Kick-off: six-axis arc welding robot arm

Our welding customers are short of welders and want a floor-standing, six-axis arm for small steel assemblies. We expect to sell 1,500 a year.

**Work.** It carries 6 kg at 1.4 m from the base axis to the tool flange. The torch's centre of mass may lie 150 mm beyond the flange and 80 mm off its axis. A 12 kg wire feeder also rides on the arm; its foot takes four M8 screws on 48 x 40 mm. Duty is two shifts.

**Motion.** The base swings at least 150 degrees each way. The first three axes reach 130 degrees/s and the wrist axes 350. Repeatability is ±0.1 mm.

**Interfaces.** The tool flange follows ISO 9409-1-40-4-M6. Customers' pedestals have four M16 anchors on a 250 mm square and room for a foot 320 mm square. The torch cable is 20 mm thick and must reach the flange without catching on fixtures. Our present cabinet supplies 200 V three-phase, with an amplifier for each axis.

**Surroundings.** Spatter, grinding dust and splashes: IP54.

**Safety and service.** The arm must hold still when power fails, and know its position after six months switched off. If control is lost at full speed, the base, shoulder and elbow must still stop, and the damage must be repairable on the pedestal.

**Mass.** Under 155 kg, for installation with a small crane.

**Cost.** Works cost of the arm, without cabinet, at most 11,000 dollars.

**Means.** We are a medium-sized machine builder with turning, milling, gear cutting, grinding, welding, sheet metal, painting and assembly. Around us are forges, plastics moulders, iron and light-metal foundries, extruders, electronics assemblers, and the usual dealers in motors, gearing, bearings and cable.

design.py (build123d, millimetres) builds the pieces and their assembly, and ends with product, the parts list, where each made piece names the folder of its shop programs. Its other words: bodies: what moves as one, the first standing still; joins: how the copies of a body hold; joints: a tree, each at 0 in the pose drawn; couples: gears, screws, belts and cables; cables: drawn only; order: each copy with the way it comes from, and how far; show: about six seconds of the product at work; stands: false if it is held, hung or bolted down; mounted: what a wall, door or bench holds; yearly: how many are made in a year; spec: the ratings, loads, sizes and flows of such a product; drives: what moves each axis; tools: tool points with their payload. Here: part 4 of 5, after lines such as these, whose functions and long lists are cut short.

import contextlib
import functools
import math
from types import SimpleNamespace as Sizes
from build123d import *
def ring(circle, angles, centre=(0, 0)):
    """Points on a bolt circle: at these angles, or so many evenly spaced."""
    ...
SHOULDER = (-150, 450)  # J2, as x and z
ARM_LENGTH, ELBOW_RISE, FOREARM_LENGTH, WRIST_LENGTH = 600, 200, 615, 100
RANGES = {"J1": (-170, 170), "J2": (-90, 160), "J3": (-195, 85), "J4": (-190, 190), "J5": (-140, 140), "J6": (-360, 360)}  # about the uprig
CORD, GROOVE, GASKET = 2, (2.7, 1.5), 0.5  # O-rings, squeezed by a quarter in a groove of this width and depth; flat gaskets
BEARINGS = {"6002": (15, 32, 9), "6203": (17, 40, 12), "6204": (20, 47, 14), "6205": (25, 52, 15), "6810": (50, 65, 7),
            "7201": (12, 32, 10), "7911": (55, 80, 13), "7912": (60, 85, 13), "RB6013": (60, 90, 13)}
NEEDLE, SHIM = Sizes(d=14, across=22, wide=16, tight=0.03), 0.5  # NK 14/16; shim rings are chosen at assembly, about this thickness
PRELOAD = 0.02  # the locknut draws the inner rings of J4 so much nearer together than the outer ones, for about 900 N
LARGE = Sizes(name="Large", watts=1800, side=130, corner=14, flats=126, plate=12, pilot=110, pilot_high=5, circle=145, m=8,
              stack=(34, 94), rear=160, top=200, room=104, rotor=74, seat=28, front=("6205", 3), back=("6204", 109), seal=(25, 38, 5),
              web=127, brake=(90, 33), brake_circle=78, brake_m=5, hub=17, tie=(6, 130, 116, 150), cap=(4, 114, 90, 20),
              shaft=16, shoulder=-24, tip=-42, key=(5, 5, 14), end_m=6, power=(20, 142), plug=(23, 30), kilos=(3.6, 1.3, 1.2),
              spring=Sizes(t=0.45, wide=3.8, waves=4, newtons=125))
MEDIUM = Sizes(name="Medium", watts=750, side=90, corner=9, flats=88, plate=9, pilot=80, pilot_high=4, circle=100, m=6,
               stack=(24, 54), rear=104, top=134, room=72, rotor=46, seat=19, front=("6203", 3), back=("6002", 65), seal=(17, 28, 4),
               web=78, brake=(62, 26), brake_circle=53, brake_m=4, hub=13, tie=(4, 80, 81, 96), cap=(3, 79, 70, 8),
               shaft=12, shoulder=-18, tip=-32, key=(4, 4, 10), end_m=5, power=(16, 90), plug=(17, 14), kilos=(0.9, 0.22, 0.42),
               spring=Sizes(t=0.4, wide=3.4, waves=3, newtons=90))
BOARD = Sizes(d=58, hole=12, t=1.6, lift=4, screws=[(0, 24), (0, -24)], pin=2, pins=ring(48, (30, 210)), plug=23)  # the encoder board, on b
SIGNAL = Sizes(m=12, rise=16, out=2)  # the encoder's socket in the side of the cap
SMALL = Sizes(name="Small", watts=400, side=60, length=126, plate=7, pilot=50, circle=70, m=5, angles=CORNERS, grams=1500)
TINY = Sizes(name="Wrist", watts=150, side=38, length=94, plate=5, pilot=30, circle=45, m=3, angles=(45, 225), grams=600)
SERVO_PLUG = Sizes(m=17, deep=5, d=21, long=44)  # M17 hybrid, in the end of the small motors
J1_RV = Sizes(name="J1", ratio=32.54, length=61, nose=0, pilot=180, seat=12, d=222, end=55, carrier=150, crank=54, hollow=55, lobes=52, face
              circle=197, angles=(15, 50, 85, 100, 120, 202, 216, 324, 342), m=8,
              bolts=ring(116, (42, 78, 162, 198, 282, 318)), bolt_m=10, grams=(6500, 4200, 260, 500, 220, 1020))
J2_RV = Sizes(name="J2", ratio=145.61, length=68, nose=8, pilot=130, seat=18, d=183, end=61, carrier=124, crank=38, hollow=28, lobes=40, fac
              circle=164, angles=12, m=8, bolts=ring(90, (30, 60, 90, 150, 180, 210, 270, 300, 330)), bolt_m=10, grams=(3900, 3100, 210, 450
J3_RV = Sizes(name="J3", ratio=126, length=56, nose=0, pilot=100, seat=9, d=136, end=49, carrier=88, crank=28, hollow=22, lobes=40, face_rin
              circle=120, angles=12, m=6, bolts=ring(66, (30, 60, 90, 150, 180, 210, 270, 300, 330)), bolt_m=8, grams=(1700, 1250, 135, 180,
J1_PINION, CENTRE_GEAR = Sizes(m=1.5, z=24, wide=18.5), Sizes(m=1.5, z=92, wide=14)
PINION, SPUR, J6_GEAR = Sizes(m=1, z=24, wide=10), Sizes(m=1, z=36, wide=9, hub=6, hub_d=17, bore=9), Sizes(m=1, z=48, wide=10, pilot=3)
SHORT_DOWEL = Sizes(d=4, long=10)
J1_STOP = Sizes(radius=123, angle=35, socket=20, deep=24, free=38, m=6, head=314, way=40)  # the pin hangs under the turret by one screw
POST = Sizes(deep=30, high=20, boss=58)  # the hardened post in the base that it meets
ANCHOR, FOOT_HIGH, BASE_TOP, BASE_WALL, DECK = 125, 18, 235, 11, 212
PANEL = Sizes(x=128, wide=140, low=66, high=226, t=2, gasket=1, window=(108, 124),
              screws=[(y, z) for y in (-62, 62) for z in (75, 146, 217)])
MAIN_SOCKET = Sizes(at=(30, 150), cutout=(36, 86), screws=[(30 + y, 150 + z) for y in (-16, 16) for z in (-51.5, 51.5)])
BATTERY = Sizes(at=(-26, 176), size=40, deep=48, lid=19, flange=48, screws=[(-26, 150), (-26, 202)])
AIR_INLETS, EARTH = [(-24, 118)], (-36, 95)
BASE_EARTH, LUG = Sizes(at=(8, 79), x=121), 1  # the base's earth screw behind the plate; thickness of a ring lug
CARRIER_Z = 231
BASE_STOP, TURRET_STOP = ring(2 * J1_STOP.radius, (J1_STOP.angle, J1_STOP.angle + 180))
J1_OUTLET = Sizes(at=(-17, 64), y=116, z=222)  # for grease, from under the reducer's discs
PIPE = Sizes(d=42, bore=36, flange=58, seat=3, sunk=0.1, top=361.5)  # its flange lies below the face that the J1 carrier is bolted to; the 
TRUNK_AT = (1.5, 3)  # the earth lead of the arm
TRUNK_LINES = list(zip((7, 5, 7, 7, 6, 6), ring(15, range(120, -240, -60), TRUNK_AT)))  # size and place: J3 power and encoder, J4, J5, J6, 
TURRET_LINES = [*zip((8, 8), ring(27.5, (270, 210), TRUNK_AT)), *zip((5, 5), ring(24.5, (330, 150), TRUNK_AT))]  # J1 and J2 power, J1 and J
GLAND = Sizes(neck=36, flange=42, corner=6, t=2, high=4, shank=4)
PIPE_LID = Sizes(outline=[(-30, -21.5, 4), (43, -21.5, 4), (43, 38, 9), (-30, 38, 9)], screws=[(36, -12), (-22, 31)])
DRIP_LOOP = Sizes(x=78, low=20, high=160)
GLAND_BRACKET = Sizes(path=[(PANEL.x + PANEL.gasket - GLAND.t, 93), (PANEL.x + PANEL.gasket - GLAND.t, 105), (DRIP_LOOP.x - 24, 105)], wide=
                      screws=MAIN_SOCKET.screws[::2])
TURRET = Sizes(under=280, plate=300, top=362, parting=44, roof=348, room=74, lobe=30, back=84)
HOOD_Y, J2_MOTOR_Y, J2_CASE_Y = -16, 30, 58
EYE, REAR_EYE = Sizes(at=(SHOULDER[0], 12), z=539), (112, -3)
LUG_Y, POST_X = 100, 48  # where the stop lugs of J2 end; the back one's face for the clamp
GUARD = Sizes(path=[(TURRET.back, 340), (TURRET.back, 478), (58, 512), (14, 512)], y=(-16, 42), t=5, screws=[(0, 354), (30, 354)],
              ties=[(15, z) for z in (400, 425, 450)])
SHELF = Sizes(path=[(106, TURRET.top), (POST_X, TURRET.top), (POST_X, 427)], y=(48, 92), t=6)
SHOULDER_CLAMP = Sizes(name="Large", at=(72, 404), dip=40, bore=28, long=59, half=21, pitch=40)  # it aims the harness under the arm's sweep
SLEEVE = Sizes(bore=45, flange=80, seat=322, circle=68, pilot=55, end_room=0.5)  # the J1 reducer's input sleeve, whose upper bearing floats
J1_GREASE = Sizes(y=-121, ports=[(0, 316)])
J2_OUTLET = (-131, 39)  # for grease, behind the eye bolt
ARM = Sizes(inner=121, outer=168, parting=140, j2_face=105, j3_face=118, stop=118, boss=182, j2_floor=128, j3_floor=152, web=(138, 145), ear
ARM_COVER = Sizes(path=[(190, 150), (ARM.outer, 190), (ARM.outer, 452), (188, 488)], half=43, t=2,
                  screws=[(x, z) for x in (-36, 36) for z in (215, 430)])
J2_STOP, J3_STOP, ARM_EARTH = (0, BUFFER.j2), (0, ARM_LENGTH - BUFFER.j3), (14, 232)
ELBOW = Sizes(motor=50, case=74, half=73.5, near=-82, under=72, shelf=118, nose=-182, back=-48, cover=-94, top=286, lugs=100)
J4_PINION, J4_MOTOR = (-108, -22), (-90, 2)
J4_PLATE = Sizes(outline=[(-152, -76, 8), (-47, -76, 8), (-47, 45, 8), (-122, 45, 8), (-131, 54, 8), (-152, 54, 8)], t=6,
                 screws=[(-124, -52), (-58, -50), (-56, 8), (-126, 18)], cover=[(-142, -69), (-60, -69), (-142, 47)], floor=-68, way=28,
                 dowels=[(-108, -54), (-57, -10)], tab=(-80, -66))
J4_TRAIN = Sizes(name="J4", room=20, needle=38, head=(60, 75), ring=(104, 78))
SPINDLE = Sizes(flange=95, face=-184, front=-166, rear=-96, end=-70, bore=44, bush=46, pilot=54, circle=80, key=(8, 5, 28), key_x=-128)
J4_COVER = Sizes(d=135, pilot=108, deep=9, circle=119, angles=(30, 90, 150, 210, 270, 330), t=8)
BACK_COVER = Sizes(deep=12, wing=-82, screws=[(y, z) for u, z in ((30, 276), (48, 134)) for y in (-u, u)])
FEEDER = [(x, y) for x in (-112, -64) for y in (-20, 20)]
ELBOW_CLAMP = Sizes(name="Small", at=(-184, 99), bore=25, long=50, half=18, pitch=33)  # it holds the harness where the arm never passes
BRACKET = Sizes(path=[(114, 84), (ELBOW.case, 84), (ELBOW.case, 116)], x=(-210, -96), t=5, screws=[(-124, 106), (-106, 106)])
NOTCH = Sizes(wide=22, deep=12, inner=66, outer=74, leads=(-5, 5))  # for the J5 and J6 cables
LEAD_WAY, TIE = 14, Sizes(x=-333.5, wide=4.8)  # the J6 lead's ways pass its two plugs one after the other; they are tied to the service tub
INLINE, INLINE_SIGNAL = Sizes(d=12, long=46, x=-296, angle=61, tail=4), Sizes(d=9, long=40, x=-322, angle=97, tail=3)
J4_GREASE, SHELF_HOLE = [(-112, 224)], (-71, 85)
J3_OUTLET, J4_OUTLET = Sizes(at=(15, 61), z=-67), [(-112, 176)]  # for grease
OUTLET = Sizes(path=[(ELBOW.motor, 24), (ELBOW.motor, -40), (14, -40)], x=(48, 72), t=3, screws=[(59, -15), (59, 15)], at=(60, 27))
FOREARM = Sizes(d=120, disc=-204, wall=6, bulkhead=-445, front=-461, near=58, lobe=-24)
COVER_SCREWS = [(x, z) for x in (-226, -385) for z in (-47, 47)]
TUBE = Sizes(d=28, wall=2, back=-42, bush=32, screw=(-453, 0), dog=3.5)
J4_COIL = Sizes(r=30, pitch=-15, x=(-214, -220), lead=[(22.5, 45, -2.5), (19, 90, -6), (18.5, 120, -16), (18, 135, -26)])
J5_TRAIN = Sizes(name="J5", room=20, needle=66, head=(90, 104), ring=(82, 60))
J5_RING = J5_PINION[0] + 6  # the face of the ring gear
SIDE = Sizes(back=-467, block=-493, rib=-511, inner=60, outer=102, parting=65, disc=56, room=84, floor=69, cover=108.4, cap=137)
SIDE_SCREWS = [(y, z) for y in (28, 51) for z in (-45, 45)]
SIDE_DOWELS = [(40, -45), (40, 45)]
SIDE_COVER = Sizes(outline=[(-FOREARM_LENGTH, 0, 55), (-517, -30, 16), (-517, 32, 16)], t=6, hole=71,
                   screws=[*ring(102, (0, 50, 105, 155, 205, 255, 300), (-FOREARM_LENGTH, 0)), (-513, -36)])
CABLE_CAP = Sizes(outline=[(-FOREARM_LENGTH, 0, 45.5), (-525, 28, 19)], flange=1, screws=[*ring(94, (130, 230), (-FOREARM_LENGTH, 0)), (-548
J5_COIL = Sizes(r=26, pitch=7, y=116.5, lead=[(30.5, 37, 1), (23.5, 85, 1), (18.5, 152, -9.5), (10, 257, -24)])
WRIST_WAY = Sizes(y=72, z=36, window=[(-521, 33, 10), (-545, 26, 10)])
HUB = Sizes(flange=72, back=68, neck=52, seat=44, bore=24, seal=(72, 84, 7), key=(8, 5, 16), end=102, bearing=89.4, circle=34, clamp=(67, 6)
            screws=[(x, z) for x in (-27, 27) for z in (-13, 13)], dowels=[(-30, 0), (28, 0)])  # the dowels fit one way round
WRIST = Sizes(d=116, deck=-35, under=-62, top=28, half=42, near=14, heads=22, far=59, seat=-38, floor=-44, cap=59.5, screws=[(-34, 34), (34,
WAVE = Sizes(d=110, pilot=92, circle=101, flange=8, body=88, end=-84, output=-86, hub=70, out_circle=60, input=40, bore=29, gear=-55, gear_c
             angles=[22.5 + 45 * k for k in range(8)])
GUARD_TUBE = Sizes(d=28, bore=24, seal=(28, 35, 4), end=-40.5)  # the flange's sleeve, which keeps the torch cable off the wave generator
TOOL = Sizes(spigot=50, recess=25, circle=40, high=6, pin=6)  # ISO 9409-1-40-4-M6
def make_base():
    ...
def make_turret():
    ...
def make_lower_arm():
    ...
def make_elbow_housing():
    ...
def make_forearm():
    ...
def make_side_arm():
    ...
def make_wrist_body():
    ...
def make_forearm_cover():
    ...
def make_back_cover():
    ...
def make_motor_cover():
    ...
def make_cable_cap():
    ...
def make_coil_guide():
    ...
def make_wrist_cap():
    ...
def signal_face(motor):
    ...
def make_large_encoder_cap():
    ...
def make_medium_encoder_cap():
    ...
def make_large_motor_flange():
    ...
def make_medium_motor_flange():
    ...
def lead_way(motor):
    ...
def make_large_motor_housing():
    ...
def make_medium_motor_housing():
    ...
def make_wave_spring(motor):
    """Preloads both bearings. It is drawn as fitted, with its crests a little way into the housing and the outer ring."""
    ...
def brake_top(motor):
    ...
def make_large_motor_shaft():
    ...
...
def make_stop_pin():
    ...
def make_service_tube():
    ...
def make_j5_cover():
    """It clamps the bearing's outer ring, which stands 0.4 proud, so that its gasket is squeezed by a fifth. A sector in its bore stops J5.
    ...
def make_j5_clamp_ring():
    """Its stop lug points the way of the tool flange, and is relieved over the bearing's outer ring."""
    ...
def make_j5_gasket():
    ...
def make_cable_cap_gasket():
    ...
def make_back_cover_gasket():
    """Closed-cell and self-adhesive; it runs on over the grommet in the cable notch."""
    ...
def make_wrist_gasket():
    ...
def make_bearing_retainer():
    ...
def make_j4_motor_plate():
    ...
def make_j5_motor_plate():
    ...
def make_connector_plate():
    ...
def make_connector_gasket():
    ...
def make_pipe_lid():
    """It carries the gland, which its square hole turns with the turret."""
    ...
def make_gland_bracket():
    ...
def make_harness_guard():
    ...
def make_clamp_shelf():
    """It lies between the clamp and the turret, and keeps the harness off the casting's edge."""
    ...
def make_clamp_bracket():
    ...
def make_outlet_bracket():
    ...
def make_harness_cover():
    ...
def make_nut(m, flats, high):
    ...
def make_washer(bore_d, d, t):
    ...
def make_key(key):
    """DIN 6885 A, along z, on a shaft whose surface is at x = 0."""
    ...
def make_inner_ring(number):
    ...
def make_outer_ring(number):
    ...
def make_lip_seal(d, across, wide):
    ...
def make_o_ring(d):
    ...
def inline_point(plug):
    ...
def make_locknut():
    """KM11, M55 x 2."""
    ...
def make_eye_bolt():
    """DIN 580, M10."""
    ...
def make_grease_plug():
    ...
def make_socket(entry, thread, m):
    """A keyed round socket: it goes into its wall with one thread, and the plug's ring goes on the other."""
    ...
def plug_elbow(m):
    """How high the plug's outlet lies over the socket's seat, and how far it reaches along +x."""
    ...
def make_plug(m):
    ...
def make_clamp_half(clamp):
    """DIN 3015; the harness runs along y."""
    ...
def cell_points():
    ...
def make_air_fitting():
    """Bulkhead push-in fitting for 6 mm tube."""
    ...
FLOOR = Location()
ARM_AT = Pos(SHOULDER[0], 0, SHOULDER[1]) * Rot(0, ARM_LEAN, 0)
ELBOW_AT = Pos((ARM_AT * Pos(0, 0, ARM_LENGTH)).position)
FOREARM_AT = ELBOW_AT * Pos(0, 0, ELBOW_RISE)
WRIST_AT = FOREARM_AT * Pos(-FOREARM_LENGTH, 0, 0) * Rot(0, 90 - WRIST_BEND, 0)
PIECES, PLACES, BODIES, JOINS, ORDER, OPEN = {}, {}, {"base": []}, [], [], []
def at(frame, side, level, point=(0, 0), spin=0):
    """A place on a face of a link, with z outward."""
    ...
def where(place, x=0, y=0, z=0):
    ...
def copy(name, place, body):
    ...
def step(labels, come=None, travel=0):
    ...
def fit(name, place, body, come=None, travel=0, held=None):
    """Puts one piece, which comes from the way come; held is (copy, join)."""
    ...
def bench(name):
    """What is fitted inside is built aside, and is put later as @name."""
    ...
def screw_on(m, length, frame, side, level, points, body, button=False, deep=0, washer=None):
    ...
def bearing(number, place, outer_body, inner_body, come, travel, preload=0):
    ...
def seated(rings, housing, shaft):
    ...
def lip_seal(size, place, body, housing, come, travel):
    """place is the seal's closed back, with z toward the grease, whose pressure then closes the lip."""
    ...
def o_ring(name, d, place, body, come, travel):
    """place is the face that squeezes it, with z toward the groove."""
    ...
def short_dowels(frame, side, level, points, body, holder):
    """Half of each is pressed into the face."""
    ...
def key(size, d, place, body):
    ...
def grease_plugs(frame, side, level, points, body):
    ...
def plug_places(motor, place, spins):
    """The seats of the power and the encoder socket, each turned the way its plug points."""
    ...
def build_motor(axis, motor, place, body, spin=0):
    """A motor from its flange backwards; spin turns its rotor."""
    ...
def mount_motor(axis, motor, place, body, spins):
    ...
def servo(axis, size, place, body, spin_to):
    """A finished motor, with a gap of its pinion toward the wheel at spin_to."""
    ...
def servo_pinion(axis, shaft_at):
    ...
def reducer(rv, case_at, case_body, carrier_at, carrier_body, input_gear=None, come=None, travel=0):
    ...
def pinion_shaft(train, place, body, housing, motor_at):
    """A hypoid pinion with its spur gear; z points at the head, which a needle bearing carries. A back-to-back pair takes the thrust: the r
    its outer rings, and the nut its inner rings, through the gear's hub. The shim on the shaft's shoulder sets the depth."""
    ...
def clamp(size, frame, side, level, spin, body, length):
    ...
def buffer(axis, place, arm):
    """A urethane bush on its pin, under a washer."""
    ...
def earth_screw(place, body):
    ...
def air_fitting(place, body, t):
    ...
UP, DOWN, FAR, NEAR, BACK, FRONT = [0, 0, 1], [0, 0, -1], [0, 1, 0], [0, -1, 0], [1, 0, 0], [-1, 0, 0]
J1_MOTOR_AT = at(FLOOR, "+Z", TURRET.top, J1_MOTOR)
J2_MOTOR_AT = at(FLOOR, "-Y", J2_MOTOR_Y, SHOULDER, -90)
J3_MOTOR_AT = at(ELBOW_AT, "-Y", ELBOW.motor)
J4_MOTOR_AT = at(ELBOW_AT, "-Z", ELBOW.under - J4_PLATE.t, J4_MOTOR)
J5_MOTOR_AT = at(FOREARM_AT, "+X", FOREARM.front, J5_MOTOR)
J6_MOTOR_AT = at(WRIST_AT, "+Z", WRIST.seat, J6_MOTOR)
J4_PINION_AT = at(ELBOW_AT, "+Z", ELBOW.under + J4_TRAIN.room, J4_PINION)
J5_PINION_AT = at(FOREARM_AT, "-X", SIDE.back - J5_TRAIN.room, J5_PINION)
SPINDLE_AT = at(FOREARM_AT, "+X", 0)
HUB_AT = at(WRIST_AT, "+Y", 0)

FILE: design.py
PLUG_SPINS = {"J1": (-90, 0), "J2": (-90, 0), "J3": (-90, 0)}
MOTORS, MESHES, UNITS = {}, {}, {}

# Base and J1
base = fit("Base", FLOOR, "base")
grease_plugs(FLOOR, "+Y", J1_OUTLET.y, [(J1_OUTLET.at[0], J1_OUTLET.z)], "base")
fit("Pipe end bush", at(FLOOR, "-Z", DECK), "base", DOWN, 230, (base, "press"))
fit("Cable pipe", FLOOR, "base", UP, 20)
place = at(FLOOR, "-Z", CARRIER_Z + J1_RV.length)
o_ring("J1 carrier O-ring", J1_RV.face_ring, at(FLOOR, "+Z", CARRIER_Z), "base", UP, 140)
parts = reducer(J1_RV, place, "turret", place, "base", come=UP, travel=140)
screw_on(J1_RV.bolt_m, 50, place, "-Z", 26, J1_RV.bolts, "base")
o_ring("J1 O-ring", J1_RV.pilot + 2, place * Pos(0, 0, J1_RV.seat), "turret", UP, 100)
with bench("J1 input"):
    sleeve = fit("J1 input gear", FLOOR, "J1 input")
    wheel = fit("Centre gear", Pos(0, 0, SLEEVE.seat), "J1 input", UP, 50)
    screw_on(5, 16, FLOOR, "+Z", SLEEVE.seat + 7, ring(SLEEVE.circle, 6), "J1 input")
    JOINS.append([bearing("6810", Pos(0, 0, TURRET.roof), "turret", "J1 input", UP, 25)[1], sleeve, "press"])
step(["@J1 input"], UP, 125)
UNITS["J1"] = [*parts, sleeve]
fit("Stop post", at(FLOOR, "+Z", BASE_TOP - POST.deep, BASE_STOP), "base", UP, 35, (base, "glue"))
with bench("turret"):
    turret = fit("Turret", FLOOR, "turret")
    fit("J1 buffer", at(FLOOR, "-Z", TURRET.under, TURRET_STOP), "turret", DOWN, 40)
    screw_on(J1_STOP.m, 20, FLOOR, "+Z", J1_STOP.head, [TURRET_STOP], "turret")
step(["@turret"], UP, 120)
screw_on(J1_RV.m, 35, FLOOR, "+Z", TURRET.plate, ring(J1_RV.circle, J1_RV.angles), "turret")
lip_seal((PIPE.d, 52, 5), at(FLOOR, "-Z", TURRET.top), "turret", turret, UP, 15)
lid = fit("Pipe lid", FLOOR, "turret", UP, 20)
screw_on(4, 8, FLOOR, "+Z", TURRET.top + GLAND.t, PIPE_LID.screws, "turret")
fit("Gland", Pos(0, 0, TURRET.top), "turret", UP, 20, (lid, "press"))
grease_plugs(FLOOR, "-Y", J1_GREASE.y, J1_GREASE.ports, "turret")
with bench("J1 motor"):
    MOTORS["J1"] = build_motor("J1", LARGE, J1_MOTOR_AT, "turret", 180 / J1_PINION.z)
    place = J1_MOTOR_AT * Pos(0, 0, LARGE.shoulder - J1_PINION.wide) * Rot(0, 0, 180 / J1_PINION.z)
    MESHES["J1"] = [fit("J1 pinion", place, "J1 rotor", DOWN, 25), wheel]
    fit("J1 pinion washer", at(place, "-Z", 0), "J1 rotor", DOWN, 10)
    screw_on(LARGE.end_m, 16, place, "-Z", -3, [(0, 0)], "J1 rotor", washer="lock")
mount_motor("J1", LARGE, J1_MOTOR_AT, "turret", PLUG_SPINS["J1"])
grease_plugs(FLOOR, "+Z", EYE.z, [J2_OUTLET], "turret")
fit("Eye bolt", at(FLOOR, "+Z", EYE.z, EYE.at, -45), "turret", UP, 20)
fit("Clamp shelf", FLOOR, "turret", BACK, 60)
SHOULDER_CLAMP_AT = clamp(SHOULDER_CLAMP, FLOOR, "+X", POST_X + SHELF.t, 90 - SHOULDER_CLAMP.dip, "turret", 60)
fit("Harness guard", FLOOR, "turret", BACK, 20)
screw_on(6, 16, FLOOR, "+X", TURRET.back + GUARD.t, GUARD.screws, "turret", washer="lock")
fit("Eye bolt", at(FLOOR, "+Z", TURRET.plate, REAR_EYE, 90), "turret", UP, 25)

# J2 and the lower arm
level = J2_CASE_Y - J2_RV.seat
place = at(FLOOR, "+Y", level, SHOULDER)
with bench("J2 reducer"):
    UNITS["J2"] = reducer(J2_RV, place, "turret", at(ARM_AT, "+Y", level), "lower arm", copy("J2 input gear", place * Rot(0, 0, 90), "J2 rotor"), None, 0)
    o_ring("J2 O-ring", J2_RV.pilot + 2, place * Pos(0, 0, J2_RV.seat), "turret", NEAR, 15)
    o_ring("J2 carrier O-ring", J2_RV.face_ring, at(place, "-Z", J2_RV.length), "lower arm", FAR, 5)
step(["@J2 reducer"], FAR, 20)
screw_on(J2_RV.m, 40, place, "+Z", J2_RV.seat + 3 * J2_RV.m + 2, ring(J2_RV.circle, J2_RV.angles), "turret")
with bench("J2 motor"):
    MOTORS["J2"] = build_motor("J2", LARGE, J2_MOTOR_AT, "turret")
mount_motor("J2", LARGE, J2_MOTOR_AT, "turret", PLUG_SPINS["J2"])
screw_on(LARGE.end_m, 16, J2_MOTOR_AT, "-Z", LARGE.tip - 4.5, [(0, 0)], "J2 rotor", washer="lock")
with bench("lower arm"):
    arm = fit("Lower arm", ARM_AT, "lower arm")
    buffer("J2", at(ARM_AT, "-Y", ARM.stop, J2_STOP), arm)
    buffer("J3", at(ARM_AT, "-Y", ARM.j3_face, J3_STOP), arm)
    ARM_EARTH_AT = at(ARM_AT, "+Y", ARM.earth, ARM_EARTH)
    earth_screw(ARM_EARTH_AT, "lower arm")
step(["@lower arm"], FAR, 30)
screw_on(J2_RV.bolt_m, 35, ARM_AT, "+Y", ARM.j2_floor, [(x, -z) for x, z in J2_RV.bolts], "lower arm")

# J3 and the elbow
with bench("J3 motor"):
    MOTORS["J3"] = build_motor("J3", MEDIUM, J3_MOTOR_AT, "elbow")
level = ELBOW.case - J3_RV.seat
place = at(ELBOW_AT, "+Y", level)
with bench("J3 reducer"):
    UNITS["J3"] = reducer(J3_RV, place, "elbow", at(ARM_AT, "+Y", level, (0, ARM_LENGTH)), "lower arm", copy("J3 input gear", place, "J3 rotor"), None, 0)
    o_ring("J3 O-ring", J3_RV.pilot + 2, place * Pos(0, 0, J3_RV.seat), "elbow", NEAR, 15)
    o_ring("J3 carrier O-ring", J3_RV.face_ring, at(place, "-Z", J3_RV.length), "lower arm", FAR, 5)
with bench("elbow"):
    elbow = fit("Elbow housing", ELBOW_AT, "elbow")
    step(["@J3 reducer"], FAR, 20)
    screw_on(J3_RV.m, 35, place, "+Z", J3_RV.seat + 3 * J3_RV.m + 2, ring(J3_RV.circle, J3_RV.angles), "elbow")
    fit("Outlet bracket", ELBOW_AT, "elbow", NEAR, 10)
    screw_on(5, 10, ELBOW_AT, "-Y", ELBOW.motor - OUTLET.t, OUTLET.screws, "elbow")
    OUTLET_AT = at(ELBOW_AT, "-Z", OUTLET.path[-1][1], OUTLET.at)
    air_fitting(OUTLET_AT, "elbow", OUTLET.t)
    mount_motor("J3", MEDIUM, J3_MOTOR_AT, "elbow", PLUG_SPINS["J3"])
    screw_on(MEDIUM.end_m, 16, J3_MOTOR_AT, "-Z", MEDIUM.tip - 4.5, [(0, 0)], "J3 rotor", washer="lock")
    fit("Clamp bracket", ELBOW_AT, "elbow", FAR, 10)
    screw_on(6, 16, ELBOW_AT, "+Y", ELBOW.case + BRACKET.t, BRACKET.screws, "elbow", washer="lock")
    ELBOW_CLAMP_AT = clamp(ELBOW_CLAMP, ELBOW_AT, "-Z", BRACKET.path[0][1], 0, "elbow", 45)
    screw_on(8, 10, ELBOW_AT, "+Z", ELBOW.top, FEEDER[-1:], "elbow")
    grease_plugs(ELBOW_AT, "-Y", -ELBOW.half + 3, J4_GREASE, "elbow")
    grease_plugs(ELBOW_AT, "+Y", ELBOW.half - 3, J4_OUTLET, "elbow")
    grease_plugs(ELBOW_AT, "-Z", J3_OUTLET.z, [J3_OUTLET.at], "elbow")
step(["@elbow"], NEAR, 30)
screw_on(J3_RV.bolt_m, 45, ARM_AT, "+Y", ARM.j3_floor, [(x, ARM_LENGTH - z) for x, z in J3_RV.bolts], "lower arm")
grease_plugs(ARM_AT, "+Y", ARM.j2_floor, [(0, 0)], "lower arm")
grease_plugs(ARM_AT, "+Y", ARM.j3_floor, [(0, ARM_LENGTH)], "lower arm")

# J4 and the forearm. The bearings stand back to back; the shim before the ring gear sets the mesh, and then the one behind it the preload
front = bearing("7912", SPINDLE_AT * Pos(0, 0, SPINDLE.front), "elbow", "forearm", FRONT, 40)
lip_seal((SPINDLE.flange, 110, 8), SPINDLE_AT * Pos(0, 0, ELBOW.nose + 2), "elbow", elbow, FRONT, 15)
with bench("forearm"):
    forearm = fit("Forearm", FOREARM_AT, "forearm")
    fit("Spindle end bush", at(FOREARM_AT, "-X", FOREARM.disc - 0.5), "forearm", FRONT, 20, (forearm, "press"))
    spindle = fit("Spindle", SPINDLE_AT, "forearm", BACK, 10)
    screw_on(6, 20, SPINDLE_AT, "+Z", SPINDLE.front - 8, ring(SPINDLE.circle, [22.5 + 45 * k for k in range(8)]), "forearm")
    key(SPINDLE.key, BEARINGS["7911"][0], SPINDLE_AT * Pos(0, 0, SPINDLE.key_x), "forearm")
step(["@forearm"], FRONT, 125)
seated(front, elbow, spindle)
fit("Ring gear shim", SPINDLE_AT * Pos(0, 0, SPINDLE.front + BEARINGS["7912"][2]), "forearm", BACK, 115)
wheel = fit("J4 ring gear", SPINDLE_AT, "forearm", BACK, 115)
fit("Preload shim", SPINDLE_AT * Pos(0, 0, SPINDLE.rear - SHIM), "forearm", BACK, 60)
with bench("J4 rear bearing"):
    lid = fit("J4 bearing cover", SPINDLE_AT, "elbow")
    JOINS.append([bearing("7911", SPINDLE_AT * Pos(0, 0, SPINDLE.rear), "elbow", "forearm", BACK, 20, PRELOAD)[0], lid, "press"])
step(["@J4 rear bearing"], BACK, 60)
screw_on(5, 16, SPINDLE_AT, "+Z", ELBOW.cover + J4_COVER.t, ring(J4_COVER.circle, J4_COVER.angles), "elbow")
fit("Locknut", SPINDLE_AT * Pos(0, 0, SPINDLE.rear + BEARINGS["7911"][2] - PRELOAD), "forearm", BACK, 40)
fit("Spindle end bush", SPINDLE_AT * Pos(0, 0, SPINDLE.end), "forearm", BACK, 40, (spindle, "press"))
service_tube = fit("Service tube", SPINDLE_AT * Pos(0, 0, FOREARM.front), "forearm", BACK, 420)
fit("Set screw M5x12", at(FOREARM_AT, "-Y", FOREARM.lobe, TUBE.screw), "forearm", NEAR, 14)
pinion, gear = pinion_shaft(J4_TRAIN, J4_PINION_AT, "elbow", elbow, J4_MOTOR_AT)
UNITS["J4"] = [wheel, pinion]
short_dowels(ELBOW_AT, "-Z", ELBOW.under, J4_PLATE.dowels, "elbow", elbow)
fit("J4 motor plate", ELBOW_AT, "elbow", DOWN, 20)
screw_on(4, 16, ELBOW_AT, "-Z", ELBOW.under - J4_PLATE.t, J4_PLATE.screws, "elbow")
with bench("J4 motor"):
    MOTORS["J4"], place = servo("J4", SMALL, J4_MOTOR_AT, "elbow", J4_PINION_AT)
    MESHES["J4"] = [servo_pinion("J4", place), gear]
step(["@J4 motor"], DOWN, 30)

screw_on(SMALL.m, 12, J4_MOTOR_AT, "+Z", SMALL.plate, ring(SMALL.circle, SMALL.angles), "elbow", deep=SMALL.length)

# J5 and the side arm
with bench("J5 motor"):
    MOTORS["J5"], place = servo("J5", SMALL, J5_MOTOR_AT, "forearm", J5_PINION_AT)
    small = servo_pinion("J5", place)
with bench("side arm"):
    side_arm = fit("Side arm", FOREARM_AT, "forearm")
    pinion, gear = pinion_shaft(J5_TRAIN, J5_PINION_AT, "forearm", side_arm, J5_MOTOR_AT)
    MESHES["J5"] = [small, gear]
    for point in SIDE_DOWELS:
        fit("Dowel", at(FOREARM_AT, "+X", SIDE.back - 7, point), "forearm", BACK, 15, (side_arm, "press"))
    lid = fit("J5 motor plate", FOREARM_AT, "forearm", BACK, 20)
    fit("Grommet", at(FOREARM_AT, "+X", SIDE.back, (WRIST_WAY.y, WRIST_WAY.z)), "forearm", BACK, 10, (lid, "press"))
    step(["@J5 motor"], BACK, 30)
    screw_on(SMALL.m, 12, J5_MOTOR_AT, "+Z", SMALL.plate, ring(SMALL.circle, SMALL.angles), "forearm")
step(["@side arm"], FRONT, 135)
screw_on(6, 45, FOREARM_AT, "-X", SIDE.block, SIDE_SCREWS, "forearm")
lip_seal(HUB.seal, HUB_AT * Pos(0, 0, SIDE.inner), "forearm", side_arm, NEAR, 12)
with bench("J5 ring gear"):
    UNITS["J5"] = [fit("J5 ring gear", HUB_AT, "wrist"), pinion]
    fit("Ring gear shim", HUB_AT * Pos(0, 0, HUB.bearing - SHIM), "wrist", FAR, 15)
    JOINS.append([bearing("RB6013", HUB_AT * Pos(0, 0, HUB.bearing), "forearm", "wrist", FAR, 15)[1], UNITS["J5"][0], "press"])
step(["@J5 ring gear"], FAR, 25)
with bench("J5 hub"):
    hub = fit("J5 hub", HUB_AT, "wrist")
    key(HUB.key, HUB.seat, HUB_AT * Pos(0, 0, (J5_RING + HUB.end) / 2), "wrist")
    short_dowels(HUB_AT, "-Z", WRIST.far, HUB.dowels, "wrist", hub)
step(["@J5 hub"], NEAR, 50)
place = HUB_AT * Pos(0, 0, HUB.bearing + BEARINGS["RB6013"][2])
lid = fit("J5 clamp ring", place, "wrist", FAR, 10)
screw_on(5, 16, place, "+Z", HUB.clamp[1], clamp_ring_screws(), "wrist", True)
fit("Coil guide", place * Pos(0, 0, HUB.clamp[1]), "wrist", FAR, 12, (lid, "press"))

# J6 and the wrist
with bench("J6 reducer"):
    UNITS["J6"] = step([copy("J6 reducer output", WRIST_AT, "flange"), copy("J6 reducer case", WRIST_AT, "wrist"), copy("J6 wave generator", WRIST_AT, "J6 input")])
    wheel = fit("J6 gear", WRIST_AT * Pos(0, 0, WAVE.gear - J6_GEAR.pilot), "J6 input", UP, 20)
    screw_on(3, 14, WRIST_AT, "+Z", WAVE.gear - J6_GEAR.pilot + J6_GEAR.wide, ring(WAVE.gear_circle, 4), "J6 input")
with bench("J6 motor"):
    MOTORS["J6"], place = servo("J6", TINY, J6_MOTOR_AT, "wrist", WRIST_AT)
    MESHES["J6"] = [servo_pinion("J6", place), wheel]
with bench("tool flange"):
    tool_flange = fit("Tool flange", WRIST_AT * Pos(0, 0, -WRIST_LENGTH), "flange")
    fit("Diamond pin", at(WRIST_AT, "+Z", WAVE.output - SHORT_DOWEL.long / 2, *ring(WAVE.out_circle, 1)), "flange", UP, 10, (tool_flange, "press"))
with bench("wrist"):
    wrist = fit("Wrist body", WRIST_AT, "wrist")
    lip_seal(GUARD_TUBE.seal, at(WRIST_AT, "-Z", WRIST.floor + GUARD_TUBE.seal[2]), "wrist", wrist, DOWN, 25)
    step(["@J6 motor"], UP, 90)
    screw_on(TINY.m, 10, J6_MOTOR_AT, "+Z", TINY.plate, ring(TINY.circle, TINY.angles), "wrist", deep=TINY.length)
    step(["@J6 reducer"], DOWN, 30)
    screw_on(4, 16, WRIST_AT, "-Z", WRIST.under - WAVE.flange, ring(WAVE.circle, WAVE.angles), "wrist")
    step(["@tool flange"], DOWN, 50)
    screw_on(4, 10, WRIST_AT, "-Z", TOOL.high + 5 - WRIST_LENGTH, ring(WAVE.out_circle, WAVE.angles), "flange", washer="lock")
    fit("Wrist gasket", WRIST_AT, "wrist", UP, 35)
    fit("Wrist cap", WRIST_AT * Pos(0, 0, GASKET), "wrist", UP, 35)
    screw_on(4, 10, WRIST_AT, "+Z", WRIST.top + GASKET + 3, WRIST.screws, "wrist", washer="spring")
step(["@wrist"], NEAR, 20)
screw_on(6, 45, WRIST_AT, "-Y", WRIST.heads, HUB.screws, "wrist")
fit("J5 gasket", FOREARM_AT, "forearm", FAR, 12)
fit("J5 cover", FOREARM_AT, "forearm", FAR, 12)
screw_on(4, 16, FOREARM_AT, "+Y", SIDE.cover, SIDE_COVER.screws, "forearm", True)

# Covers and the connector plate
fit("Cable cap gasket", FOREARM_AT, "forearm", FAR, 10)
fit("Cable cap", FOREARM_AT * Pos(0, GASKET, 0), "forearm", FAR, 10)
screw_on(4, 8, FOREARM_AT, "+Y", SIDE.cover + GASKET + 3, CABLE_CAP.screws, "forearm", washer="spring")
J4_PLUG_AT, J5_PLUG_AT = (place * Pos(0, 0, SMALL.length) for place in (J4_MOTOR_AT, J5_MOTOR_AT))
J6_PLUGS = [(name, plug, at(FOREARM_AT, "-X", plug.x, inline_point(plug))) for name, plug in (("Inline plug", INLINE), ("Inline signal plug", INLINE_SIGNAL))]
ORDER.append({"put": [copy("Servo plug", J5_PLUG_AT, "forearm")], "path": [[10, 0, 0], [0, 0, -24], [0, -100, 0]]})  # under the service tube
plugs = [copy(name, place, "forearm") for name, _, place in J6_PLUGS]
ORDER.extend({"put": [plug], "path": [[0, 0, 10], [0, -70, 0]]} for plug in plugs)  # over it
ORDER.append({"put": [tie := copy("Cable tie", SPINDLE_AT * Pos(0, 0, TIE.x), "forearm")], "in_place": "tied"})
JOINS.extend([tie, tied, "tie"] for tied in (service_tube, *plugs))
fit("Forearm cover", FOREARM_AT, "forearm", NEAR, 65)
screw_on(4, 10, FOREARM_AT, "-Y", -3, COVER_SCREWS, "forearm", washer="spring")
fit("Notch grommet", ELBOW_AT, "elbow", BACK, 15)
fit("Back cover gasket", ELBOW_AT, "elbow", BACK, 15, (elbow, "glue"))
with bench("back cover"):
    lid = fit("Back cover", ELBOW_AT, "elbow")
    fit("Tube bush", SPINDLE_AT * Pos(0, 0, ELBOW.back), "elbow", FRONT, 10, (lid, "press"))
step(["@back cover"], BACK, 40)
screw_on(4, 10, ELBOW_AT, "+X", ELBOW.back + 3, BACK_COVER.screws, "elbow", washer="spring")
with bench("motor cover"):
    fit("Motor cover", ELBOW_AT, "elbow")
    fit("Cover grommet", at(ELBOW_AT, "-Z", J4_PLATE.floor, J4_MOTOR), "elbow", DOWN, 8)
step(["@motor cover"], DOWN, 130)
screw_on(4, 8, ELBOW_AT, "-Z", ELBOW.under - J4_PLATE.t - 3, J4_PLATE.cover, "elbow", washer="spring")
fit("Servo plug", J4_PLUG_AT, "elbow", DOWN, 20)
fit("Harness cover", ARM_AT, "lower arm", FAR, 10)
screw_on(6, 12, ARM_AT, "+Y", ARM.outer + ARM_COVER.t, ARM_COVER.screws, "lower arm", washer="lock")
inside, outside = PANEL.x + PANEL.gasket, PANEL.x + PANEL.gasket + PANEL.t
SOCKET_AT, BATTERY_AT, INLET_AT = (at(FLOOR, "+X", outside, point) for point in (MAIN_SOCKET.at, BATTERY.at, AIR_INLETS[0]))
with bench("connector plate"):
    fit("Connector plate", FLOOR, "base")
    fit("Main socket", SOCKET_AT, "base", BACK, 25)
    fit("Battery case", BATTERY_AT, "base", BACK, 60)
    screw_on(4, 6, FLOOR, "-X", inside, [*MAIN_SOCKET.screws[1::2], *BATTERY.screws], "base", True)
    lid = fit("Gland bracket", FLOOR, "base", FRONT, 20)
    screw_on(4, 8, FLOOR, "-X", inside - GLAND.t, GLAND_BRACKET.screws, "base", True)
    fit("Gland", at(FLOOR, "-Z", GLAND_BRACKET.path[1][1] + GLAND.t, (DRIP_LOOP.x, MAIN_SOCKET.at[0]), 180), "base", DOWN, 15, (lid, "press"))
    air_fitting(INLET_AT, "base", PANEL.t)
    screw_on(5, 12, FLOOR, "+X", outside, [EARTH], "base", washer="lock")
    fit("Nut M5", at(FLOOR, "-X", inside, EARTH), "base", FRONT, 15)
BASE_EARTH_AT = at(FLOOR, "+X", BASE_EARTH.x, BASE_EARTH.at)
earth_screw(BASE_EARTH_AT, "base")
fit("Connector gasket", FLOOR, "base", BACK, 10)
step(["@connector plate"], BACK, 90)
screw_on(4, 12, FLOOR, "+X", outside, PANEL.screws, "base", washer="lock")
step([copy("Cell", BATTERY_AT * Pos(*p, 10.7 - BATTERY.deep), "base") for p in cell_points()], BACK, 60)
fit("Battery lid", BATTERY_AT, "base", BACK, 15)
screw_on(4, 20, BATTERY_AT, "+Z", BATTERY.lid, [(0, 0)], "base")



def waypoints(frame, body, *points, radius=None):
    """Corners of a cable's way, with the radius that they are bent to."""
    return [Sizes(body=body, at=(frame * Pos(*p)).position, radius=radius) for p in points]


def strand(trunk, offset):
    """One cable of a bundle: the trunk's corners, moved aside by an offset that turns with the trunk."""
    ways = [(b.at - a.at).normalized() for a, b in zip(trunk, trunk[1:])]
    offset, corners = Vector(offset), []
    for k, corner in enumerate(trunk):
        come, go = ways[max(k - 1, 0)], ways[min(k, len(ways) - 1)]
        mitre, inward = (come + go).normalized(), go - come * go.dot(come)
        radius = corner.radius and corner.radius - offset.dot(inward) / (inward.length + 1e-9)
        corners.append(Sizes(body=corner.body, at=corner.at + offset - come * (offset.dot(mitre) / come.dot(mitre)), radius=radius))
        offset -= mitre * (2 * offset.dot(mitre))
    return corners


def cable(d, corners, finish="black rubber"):
    """A cable along these corners, each bent to its radius or as widely as its two legs allow."""
    legs = [b.at - a.at for a, b in zip(corners, corners[1:])]
    turns = [0, *(math.tan(math.radians(a.get_angle(b)) / 2) for a, b in zip(legs, legs[1:])), 0]
    through = [(corners[0].body, corners[0].at, legs[0])]
    for k, corner in enumerate(corners[1:-1], 1):
        r = min(corner.radius or 3.3 * d, *(0.98 * legs[n].length / (turns[n] + turns[n + 1] + 1e-9) for n in (k - 1, k)))
        come, go = legs[k - 1].normalized(), legs[k].normalized()
        ends = [(corner.body, corner.at - come * r * turns[k], come), (corner.body, corner.at + go * r * turns[k], go)]
        through += [end for n, end in enumerate(ends) if (end[1] - (ends[0] if n else through[-1])[1]).length > 2]
    through.append((corners[-1].body, corners[-1].at, legs[-1]))
    return {"d": d, "finish": finish, "through": [[body, [round(v, 1) for v in p], [round(v, 3) for v in go.normalized()]] for body, p, go in through]}


def coil(frame, body, size, angle, level, corners, led_in=False, led_out=True):
    """A cable wound clockwise round the frame's z from this angle and level, in eight corners a turn, with its ways in and out."""
    rows = [(size.r / math.cos(math.pi / 8), angle - 45 * k, level + size.pitch * k / 8) for k in range(corners)]
    way_in = [(r, angle + a, level - along) for r, a, along in reversed(size.lead)]
    way_out = [(r, rows[-1][1] - a, rows[-1][2] + along) for r, a, along in size.lead]
    return waypoints(frame, body, *((*ring(2 * r, [a])[0], z) for r, a, z in way_in * led_in + rows + way_out * led_out), radius=size.r)


def into_plugs(axis, motor, place, body, runs=(30, 30)):
    """The last two corners of a motor's power cable and of its encoder cable."""
    seats = zip(plug_places(motor, place, PLUG_SPINS[axis]), (plug_elbow(motor.plug[0]), plug_elbow(SIGNAL.m)), runs)
    return [waypoints(seat, body, (reach + run, 0, high), (reach, 0, high)) for seat, (high, reach), run in seats]


def motor_leads(motor, place, body):
    """Inside a motor: from the winding and the brake to the power socket, and from the board's plug to the encoder socket."""
    (m, z), x, board, signal = motor.power, motor.flats / 2 - 11, brake_top(motor) + BOARD.lift + BOARD.t, motor.rear + GASKET + SIGNAL.rise
    return [cable(3, waypoints(place, body, (motor.room / 2 - 5, 0, motor.stack[1] + 4), (lead_way(motor)[0], 0, motor.back[1]), (lead_way(motor)[0], 0, z - m / 2))),
            cable(1.5, waypoints(place, body, (motor.brake[0] / 2 - 5, 0, z), (x, 0, z)), "red plastic"),
            cable(2, waypoints(place, body, (BOARD.plug, 0, board), (BOARD.plug, 0, signal), (signal_face(motor) - 5, 0, signal)))]


CHANNEL_Y = (ARM.web[1] + ARM.outer) / 2
CROSSING = (ELBOW_CLAMP.at[0], BRACKET.path[0][1] - ELBOW_CLAMP.half)  # where the harness passes the lower arm's plane, in the elbow's x and z
RISER = [*waypoints(FLOOR, "turret", (0, 0, TURRET.top - GLAND.shank)),  # from the upper gland down to the main socket
         *waypoints(FLOOR, "base", (0, 0, 195), *((x, MAIN_SOCKET.at[0], z) for x, z in ((0, 95), (0, DRIP_LOOP.low), (DRIP_LOOP.x, DRIP_LOOP.low),
                                                                                      (DRIP_LOOP.x, DRIP_LOOP.high), (PANEL.x - 13, DRIP_LOOP.high))), radius=36)]
SHOULDER_LOOP = [*waypoints(SHOULDER_CLAMP_AT, "turret", (0, 18, 0), (0, -80, 0), radius=92), *waypoints(FLOOR, "turret", (-10, 215, 275), (-176, 222, 350), radius=92),
                 *waypoints(ARM_AT, "lower arm", (0, 214, 84), (0, 174, 146), radius=92)]
ELBOW_LOOP = [*waypoints(ARM_AT, "lower arm", (0, 174, 494), (0, 206, 552), radius=76),
              *waypoints(ELBOW_AT, "elbow", (50, 222, -22), (5, 222, 62), (CROSSING[0], 222, CROSSING[1]), (CROSSING[0], ELBOW_CLAMP.at[1] - 17, CROSSING[1]), radius=76)]
TRUNK = [*waypoints(FLOOR, "turret", (*TRUNK_AT, TURRET.top), (*TRUNK_AT, 440), radius=30), *waypoints(SHOULDER_CLAMP_AT, "turret", (0, 52, 0), radius=30), *SHOULDER_LOOP[1:-1],
         *waypoints(ARM_AT, "lower arm", (0, CHANNEL_Y, 173), (0, CHANNEL_Y, 462), radius=40), *ELBOW_LOOP[1:]]


def harness():
    riser = lambda point: strand(RISER, point)[::-1]
    j3_power, j3_signal, j4, j5, j6, air = ([*riser(p), *strand(TRUNK, Vector(p) - Vector(TRUNK_AT))[1:]] for _, p in TRUNK_LINES)
    j1_power, j2_power, j1_signal, j2_signal = (riser(p) for _, p in TURRET_LINES)
    rise = lambda low, top: waypoints(FLOOR, "turret", (low[-1].at.X, low[-1].at.Y, top))
    j1_plugs, j2_plugs = into_plugs("J1", LARGE, J1_MOTOR_AT, "turret", (55, 22)), into_plugs("J2", LARGE, J2_MOTOR_AT, "turret")
    j3_plugs = into_plugs("J3", MEDIUM, J3_MOTOR_AT, "elbow", (28, 28))
    straight_in = lambda plug, body, end, run: waypoints(plug, body, (0, 0, end + run), (0, 0, end))

    def past_clamp(lead, y):
        """The lead, run on from the elbow's clamp to y."""
        x, _, z = lead[-1].at - ELBOW_AT.position
        return [*lead[:-1], *waypoints(ELBOW_AT, "elbow", (x, y, z))]

    def along_neck(lead, y, z):
        """Up before the shelf, and back along the neck, clear of the buffer's sweep."""
        turned_up = past_clamp(lead, y)
        return [*turned_up, *waypoints(ELBOW_AT, "elbow", (turned_up[-1].at.X - ELBOW_AT.position.X, y, z - 12), (-135, 84, z))]

    def over_shelf(lead, y, z, down):
        return [*along_neck(lead, y, z), *waypoints(ELBOW_AT, "elbow", (-14, 84, z), (down[0], down[1], z - 22))]

    def through_spindle(lead, y, z, k, corners, led_out):
        """In at the notch, bowed back to clear the spindle's mouth, along the service tube, and into the coil."""
        x, high, (r, swing, _) = ELBOW.back - NOTCH.deep / 2, ELBOW_RISE + NOTCH.leads[k], J4_COIL.lead[-1]
        angle = math.degrees(math.asin(NOTCH.leads[k] / r))
        bow = waypoints(ELBOW_AT, "elbow", (-90, 100, z + 8), (x, 100, high), (x, 62, high), (x + 8, ring(2 * r, [angle])[0][0], high))
        return [*along_neck(lead, y, z), *bow, *coil(SPINDLE_AT, "forearm", J4_COIL, angle - swing, J4_COIL.x[k], corners, True, led_out)]

    j6 = through_spindle(j6, 52, 158, 1, 18, True)
    fork = waypoints(FOREARM_AT, "forearm", (-374, 6, 19), (-380, 6, 19))  # where the two tails join the J6 motor's lead
    earth = at(FLOOR, "+X", outside, EARTH)
    return [
        cable(8, [*j1_power, *rise(j1_power, 402), *waypoints(FLOOR, "turret", (56, -8, 402)), *j1_plugs[0]]),
        cable(5, [*j1_signal, *rise(j1_signal, 412), *waypoints(FLOOR, "turret", (28, -16, 434), (62, -12, 470), (74, -40, 490)), *j1_plugs[1]]),
        cable(8, [*j2_power, *rise(j2_power, 402), *waypoints(FLOOR, "turret", (-75, -10, 402), (-77, -56, 356)), *j2_plugs[0]]),
        cable(5, [*j2_signal, *rise(j2_signal, 420), *waypoints(FLOOR, "turret", (-75, -10, 420), (-75, -150, 400)), *j2_plugs[1]]),
        cable(7, [*over_shelf(j3_power, 56, 134, (52, 14)), *j3_plugs[0]]),
        cable(5, [*over_shelf(j3_signal, 60, 141, (56, -20)), *j3_plugs[1]]),
        cable(7, [*past_clamp(j4, 54), *waypoints(ELBOW_AT, "elbow", (CROSSING[0], 54, -130)), *straight_in(J4_PLUG_AT, "elbow", SERVO_PLUG.long, 26)]),
        cable(7, [*through_spindle(j5, 48, 148, 0, 20, False), *straight_in(J5_PLUG_AT, "forearm", SERVO_PLUG.long, 35)]),
        cable(6, j6),
        *(cable(plug.tail, [j6[-1], *straight_in(place, "forearm", 0, -8)]) for _, plug, place in J6_PLUGS),
        *(cable(plug.tail, [*straight_in(place, "forearm", plug.long, 4)[::-1], *fork]) for _, plug, place in J6_PLUGS),
        cable(6, [fork[-1], *waypoints(FOREARM_AT, "forearm", (-392, 6, 19), (-412, 17, 35), (-424, WRIST_WAY.y, WRIST_WAY.z), (-507, WRIST_WAY.y, WRIST_WAY.z),
                                       (-534, WRIST_WAY.y + 2, 30), (-534, J5_COIL.y - 1, 30), radius=18.5),
                  *coil(at(FOREARM_AT, "+Y", 0, (-FOREARM_LENGTH, 0)), "forearm", J5_COIL, -112.5, J5_COIL.y, 18),
                  *waypoints(WRIST_AT, "wrist", (-4, 91, 4), (-18.5, 51, -14), (-16, 52, 34), radius=18.5)]),
        cable(6, [*waypoints(INLET_AT, "base", (0, 0, -14), (0, 0, -70)), *waypoints(FLOOR, "base", (30, -24, 40), (-42, -10, 40), (-42, 36, 100), (-6, 14.5, 158)),
                  *over_shelf(air, 64, 127, OUTLET.at)[len(RISER) - 2:], *waypoints(OUTLET_AT, "elbow", (0, 0, -45), (0, 0, -14))]),
        cable(SHOULDER_CLAMP.bore, SHOULDER_LOOP, "#9a9da3 fabric"),
        cable(ELBOW_CLAMP.bore, ELBOW_LOOP, "#9a9da3 fabric"),
        cable(3, [*waypoints(BATTERY_AT, "base", (0, 0, 6 - BATTERY.deep), (0, 0, -70)), *waypoints(SOCKET_AT, "base", (0, 30, -70), (0, 30, -16))]),
        cable(3, [*waypoints(earth, "base", (0, 0, -12), (0, 0, -27)), *waypoints(SOCKET_AT, "base", (0, -32, -27), (0, -32, -16))], "green plastic"),
        cable(3, [*waypoints(BASE_EARTH_AT, "base", (0, 5, 1.5), (0, 20, 1.5)), *waypoints(earth, "base", (3, 0, -9))], "green plastic"),
        cable(3, [*riser(TRUNK_AT), *TRUNK[1:-len(ELBOW_LOOP)], *waypoints(ARM_AT, "lower arm", (0, CHANNEL_Y, 200), (ARM_EARTH[0], ARM.web[1] + 2, 212), (ARM_EARTH[0], ARM.web[1] + 1, ARM_EARTH[1] - 5))], "green plastic"),
        *motor_leads(LARGE, J1_MOTOR_AT, "turret"), *motor_leads(LARGE, J2_MOTOR_AT, "turret"), *motor_leads(MEDIUM, J3_MOTOR_AT, "elbow")]


# ---- Joints and drives

def hinge(name, on_body, moves, place, axis, shift=0):
    """shift is how far the axis's own zero lies from the pose in which the robot stands."""
    span = [limit + shift for limit in RANGES.get(name, ())]
    return {"name": name, "type": "hinge", "on": on_body, "moves": moves, "at": where(place), "axis": axis, **({"range": span} if span else {})}


def geared(axis, wheel_joint, pinion, wheel):
    return {"follows": f"{axis} rotor", "drive": wheel_joint, "ratio": -wheel.z / pinion.z, "between": MESHES[axis]}


def reduced(follower, axis, ratio, output):
    """The ratio is seen from the motor's link; output is the number of the unit's part that its input drives."""
    return {"follows": follower, "drive": axis, "ratio": ratio, "between": [UNITS[axis][-1], UNITS[axis][output]], "unit": True}


def drive(axis, rated, peak, speed):
    return {"joint": axis, "by": MOTORS[axis], "rated": rated, "peak": peak, "speed": speed, "brake": True}

def copies(name, piece):
    return [place * piece for place in PLACES[name]]

if __name__ == "__main__":
    assembly = Compound(children=[
        *copies("Base", make_base()),  # Base
        *copies("Cable pipe", make_cable_pipe()),  # Cable pipe
        *copies("Centre gear", make_centre_gear()),  # Centre gear
        *copies("Turret", make_turret()),  # Turret
        *copies("Large motor flange", make_large_motor_flange()),  # Large motor flange
        *copies("Large motor shaft", make_large_motor_shaft()),  # Large motor shaft
        *copies("Large motor housing", make_large_motor_housing()),  # Large motor housing
        *copies("Encoder board", make_encoder_board()),  # Encoder board
        *copies("Large encoder cap", make_large_encoder_cap()),  # Large encoder cap
        *copies("J1 pinion", make_j1_pinion()),  # J1 pinion
        *copies("Clamp shelf", make_clamp_shelf()),  # Clamp shelf
        *copies("Harness guard", make_harness_guard()),  # Harness guard
        *copies("Lower arm", make_lower_arm()),  # Lower arm
        *copies("Medium motor flange", make_medium_motor_flange()),  # Medium motor flange
        *copies("Medium motor shaft", make_medium_motor_shaft()),  # Medium motor shaft
        *copies("Medium motor housing", make_medium_motor_housing()),  # Medium motor housing
        *copies("Medium encoder cap", make_medium_encoder_cap()),  # Medium encoder cap
        *copies("Elbow housing", make_elbow_housing()),  # Elbow housing
        *copies("Outlet bracket", make_outlet_bracket()),  # Outlet bracket
        *copies("Forearm", make_forearm()),  # Forearm
        *copies("Spindle", make_spindle()),  # Spindle
        *copies("J4 bearing cover", make_j4_bearing_cover()),  # J4 bearing cover
        *copies("Service tube", make_service_tube()),  # Service tube
        *copies("Bearing retainer", make_bearing_retainer()),  # Bearing retainer
        *copies("Spur gear", make_spur_gear()),  # Spur gear
        *copies("J4 motor plate", make_j4_motor_plate()),  # J4 motor plate
        *copies("Servo pinion", make_servo_pinion()),  # Servo pinion
        *copies("Side arm", make_side_arm()),  # Side arm
        *copies("J5 motor plate", make_j5_motor_plate()),  # J5 motor plate
        *copies("J5 hub", make_j5_hub()),  # J5 hub
        *copies("J6 gear", make_j6_gear()),  # J6 gear
        *copies("Wrist body", make_wrist_body()),  # Wrist body
        *copies("Tool flange", make_tool_flange()),  # Tool flange
        *copies("Wrist gasket", make_wrist_gasket()),  # Wrist gasket
        *copies("Wrist cap", make_wrist_cap()),  # Wrist cap
        *copies("J5 gasket", make_j5_gasket()),  # J5 gasket
        *copies("J5 cover", make_j5_cover()),  # J5 cover
        *copies("Cable cap gasket", make_cable_cap_gasket()),  # Cable cap gasket
        *copies("Cable cap", make_cable_cap()),  # Cable cap
        *copies("Forearm cover", make_forearm_cover()),  # Forearm cover
        *copies("Back cover", make_back_cover()),  # Back cover
        *copies("Motor cover", make_motor_cover()),  # Motor cover
        *copies("Harness cover", make_harness_cover()),  # Harness cover
        *copies("Connector plate", make_connector_plate()),  # Connector plate
        *copies("Connector gasket", make_connector_gasket()),  # Connector gasket
        *copies("J1 buffer", make_j1_buffer()),  # J1 buffer
        *copies("Stop pin", make_stop_pin()),  # Stop pin
        *copies("Clamp bracket", make_clamp_bracket()),  # Clamp bracket
        *copies("J5 clamp ring", make_j5_clamp_ring()),  # J5 clamp ring
        *copies("Coil guide", make_coil_guide()),  # Coil guide
        *copies("Pipe lid", make_pipe_lid()),  # Pipe lid
        *copies("Gland bracket", make_gland_bracket()),  # Gland bracket
        *copies("Back cover gasket", make_back_cover_gasket()),  # Back cover gasket
        *copies("Large cap gasket", make_large_cap_gasket()),  # Large cap gasket
        *copies("Medium cap gasket", make_medium_cap_gasket()),  # Medium cap gasket
        *copies("J1 carrier O-ring", make_o_ring(J1_RV.face_ring)),  # J1 carrier O-ring
        *copies("J1 input gear", make_input_sleeve()),  # J1 input gear
        *copies("J1 reducer case", make_rv_case(J1_RV)),  # J1 reducer case
        *copies("J1 reducer carrier", make_rv_carrier(J1_RV)),  # J1 reducer carrier
        *copies("J1 main bearing", make_rv_bearing(J1_RV)),  # J1 main bearing
        *copies("J1 cycloid disc", make_rv_disc(J1_RV)),  # J1 cycloid disc
        *copies("J1 crankshaft", make_rv_crank(J1_RV)),  # J1 crankshaft
        *copies("J1 O-ring", make_o_ring(J1_RV.pilot + 2)),  # J1 O-ring
        *copies("Bearing 6810 outer ring", make_outer_ring("6810")),  # Bearing 6810 outer ring
        *copies("Bearing 6810 inner ring", make_inner_ring("6810")),  # Bearing 6810 inner ring
        *copies("Lip seal 42x52x5", make_lip_seal(42, 52, 5)),  # Lip seal 42x52x5
        *copies("Grease plug", make_grease_plug()),  # Grease plug
        *copies("Bearing 6205 outer ring", make_outer_ring("6205")),  # Bearing 6205 outer ring
        *copies("Bearing 6205 inner ring", make_inner_ring("6205")),  # Bearing 6205 inner ring
        *copies("Lip seal 25x38x5", make_lip_seal(25, 38, 5)),  # Lip seal 25x38x5
        *copies("Large rotor", make_rotor(LARGE)),  # Large rotor
        *copies("Bearing 6204 outer ring", make_outer_ring("6204")),  # Bearing 6204 outer ring
        *copies("Bearing 6204 inner ring", make_inner_ring("6204")),  # Bearing 6204 inner ring
        *copies("Large stator", make_stator(LARGE)),  # Large stator
        *copies("Key 5x5x12", make_key((5, 5, 12))),  # Key 5x5x12
        *copies("Large wave spring", make_wave_spring(LARGE)),  # Large wave spring
        *copies("Large brake", make_brake(LARGE)),  # Large brake
        *copies("Large brake disc", make_brake_disc(LARGE)),  # Large brake disc
        *copies("Code disc", make_code_disc()),  # Code disc
        *copies("Large power socket", make_socket(LARGE.power[0], 10, LARGE.plug[0])),  # Large power socket
        *copies("Encoder socket", make_socket(SIGNAL.m, 5, SIGNAL.m)),  # Encoder socket
        *copies("Key 5x5x14", make_key((5, 5, 14))),  # Key 5x5x14
        *copies("Large motor O-ring", make_o_ring(LARGE.pilot)),  # Large motor O-ring
        *copies("J1 pinion washer", make_washer(6.6, 22, 3)),  # J1 pinion washer
        *copies("Large power plug", make_plug(LARGE.plug[0])),  # Large power plug
        *copies("Encoder plug", make_plug(SIGNAL.m)),  # Encoder plug
        *copies("Eye bolt", make_eye_bolt()),  # Eye bolt
        *copies("Large clamp half", make_clamp_half(SHOULDER_CLAMP)),  # Large clamp half
        *copies("J2 input gear", make_input_gear(J2_RV, LARGE, J2_MOTOR_Y - LARGE.shoulder - J2_CASE_Y + J2_RV.seat)),  # J2 input gear
        *copies("J2 reducer case", make_rv_case(J2_RV)),  # J2 reducer case
        *copies("J2 reducer carrier", make_rv_carrier(J2_RV)),  # J2 reducer carrier
        *copies("J2 main bearing", make_rv_bearing(J2_RV)),  # J2 main bearing
        *copies("J2 cycloid disc", make_rv_disc(J2_RV)),  # J2 cycloid disc
        *copies("J2 crankshaft", make_rv_crank(J2_RV)),  # J2 crankshaft
        *copies("J2 O-ring", make_o_ring(J2_RV.pilot + 2)),  # J2 O-ring
        *copies("J2 carrier O-ring", make_o_ring(J2_RV.face_ring)),  # J2 carrier O-ring
        *copies("Bearing 6203 outer ring", make_outer_ring("6203")),  # Bearing 6203 outer ring
        *copies("Bearing 6203 inner ring", make_inner_ring("6203")),  # Bearing 6203 inner ring
        *copies("Lip seal 17x28x4", make_lip_seal(17, 28, 4)),  # Lip seal 17x28x4
        *copies("Medium rotor", make_rotor(MEDIUM)),  # Medium rotor
        *copies("Bearing 6002 outer ring", make_outer_ring("6002")),  # Bearing 6002 outer ring
        *copies("Bearing 6002 inner ring", make_inner_ring("6002")),  # Bearing 6002 inner ring
        *copies("Medium stator", make_stator(MEDIUM)),  # Medium stator
        *copies("Key 4x4x10", make_key((4, 4, 10))),  # Key 4x4x10
        *copies("Medium wave spring", make_wave_spring(MEDIUM)),  # Medium wave spring
        *copies("Medium brake", make_brake(MEDIUM)),  # Medium brake
        *copies("Medium brake disc", make_brake_disc(MEDIUM)),  # Medium brake disc
        *copies("Medium power socket", make_socket(MEDIUM.power[0], 10, MEDIUM.plug[0])),  # Medium power socket
        *copies("Medium motor O-ring", make_o_ring(MEDIUM.pilot)),  # Medium motor O-ring
        *copies("J3 input gear", make_input_gear(J3_RV, MEDIUM, ELBOW.motor - MEDIUM.shoulder - ELBOW.case + J3_RV.seat)),  # J3 input gear
        *copies("J3 reducer case", make_rv_case(J3_RV)),  # J3 reducer case
        *copies("J3 reducer carrier", make_rv_carrier(J3_RV)),  # J3 reducer carrier
        *copies("J3 main bearing", make_rv_bearing(J3_RV)),  # J3 main bearing
        *copies("J3 cycloid disc", make_rv_disc(J3_RV)),  # J3 cycloid disc
        *copies("J3 crankshaft", make_rv_crank(J3_RV)),  # J3 crankshaft
        *copies("J3 O-ring", make_o_ring(J3_RV.pilot + 2)),  # J3 O-ring
        *copies("J3 carrier O-ring", make_o_ring(J3_RV.face_ring)),  # J3 carrier O-ring
        *copies("Air fitting", make_air_fitting()),  # Air fitting
        *copies("Thin nut M12x1", make_nut(12, 18, 6)),  # Thin nut M12x1
        *copies("Medium power plug", make_plug(MEDIUM.plug[0])),  # Medium power plug
        *copies("Small clamp half", make_clamp_half(ELBOW_CLAMP)),  # Small clamp half
        *copies("Bearing 7912 outer ring", make_outer_ring("7912")),  # Bearing 7912 outer ring
        *copies("Bearing 7912 inner ring", make_inner_ring("7912")),  # Bearing 7912 inner ring
        *copies("Lip seal 95x110x8", make_lip_seal(95, 110, 8)),  # Lip seal 95x110x8
        *copies("Key 8x5x28", make_key((8, 5, 28))),  # Key 8x5x28
        *copies("J4 ring gear", make_j4_ring_gear()),  # J4 ring gear
        *copies("Bearing 7911 outer ring", make_outer_ring("7911")),  # Bearing 7911 outer ring
        *copies("Bearing 7911 inner ring", make_inner_ring("7911")),  # Bearing 7911 inner ring
        *copies("Locknut", make_locknut()),  # Locknut
        *copies("J4 hypoid pinion", make_hypoid_pinion(J4_TRAIN)),  # J4 hypoid pinion
        *copies("Thin nut M8", make_nut(8, 13, 4)),  # Thin nut M8
        *copies("Small servo case", make_servo_case(SMALL)),  # Small servo case
        *copies("Small servo brake", make_servo_brake(SMALL)),  # Small servo brake
        *copies("Small servo encoder", make_servo_encoder(SMALL)),  # Small servo encoder
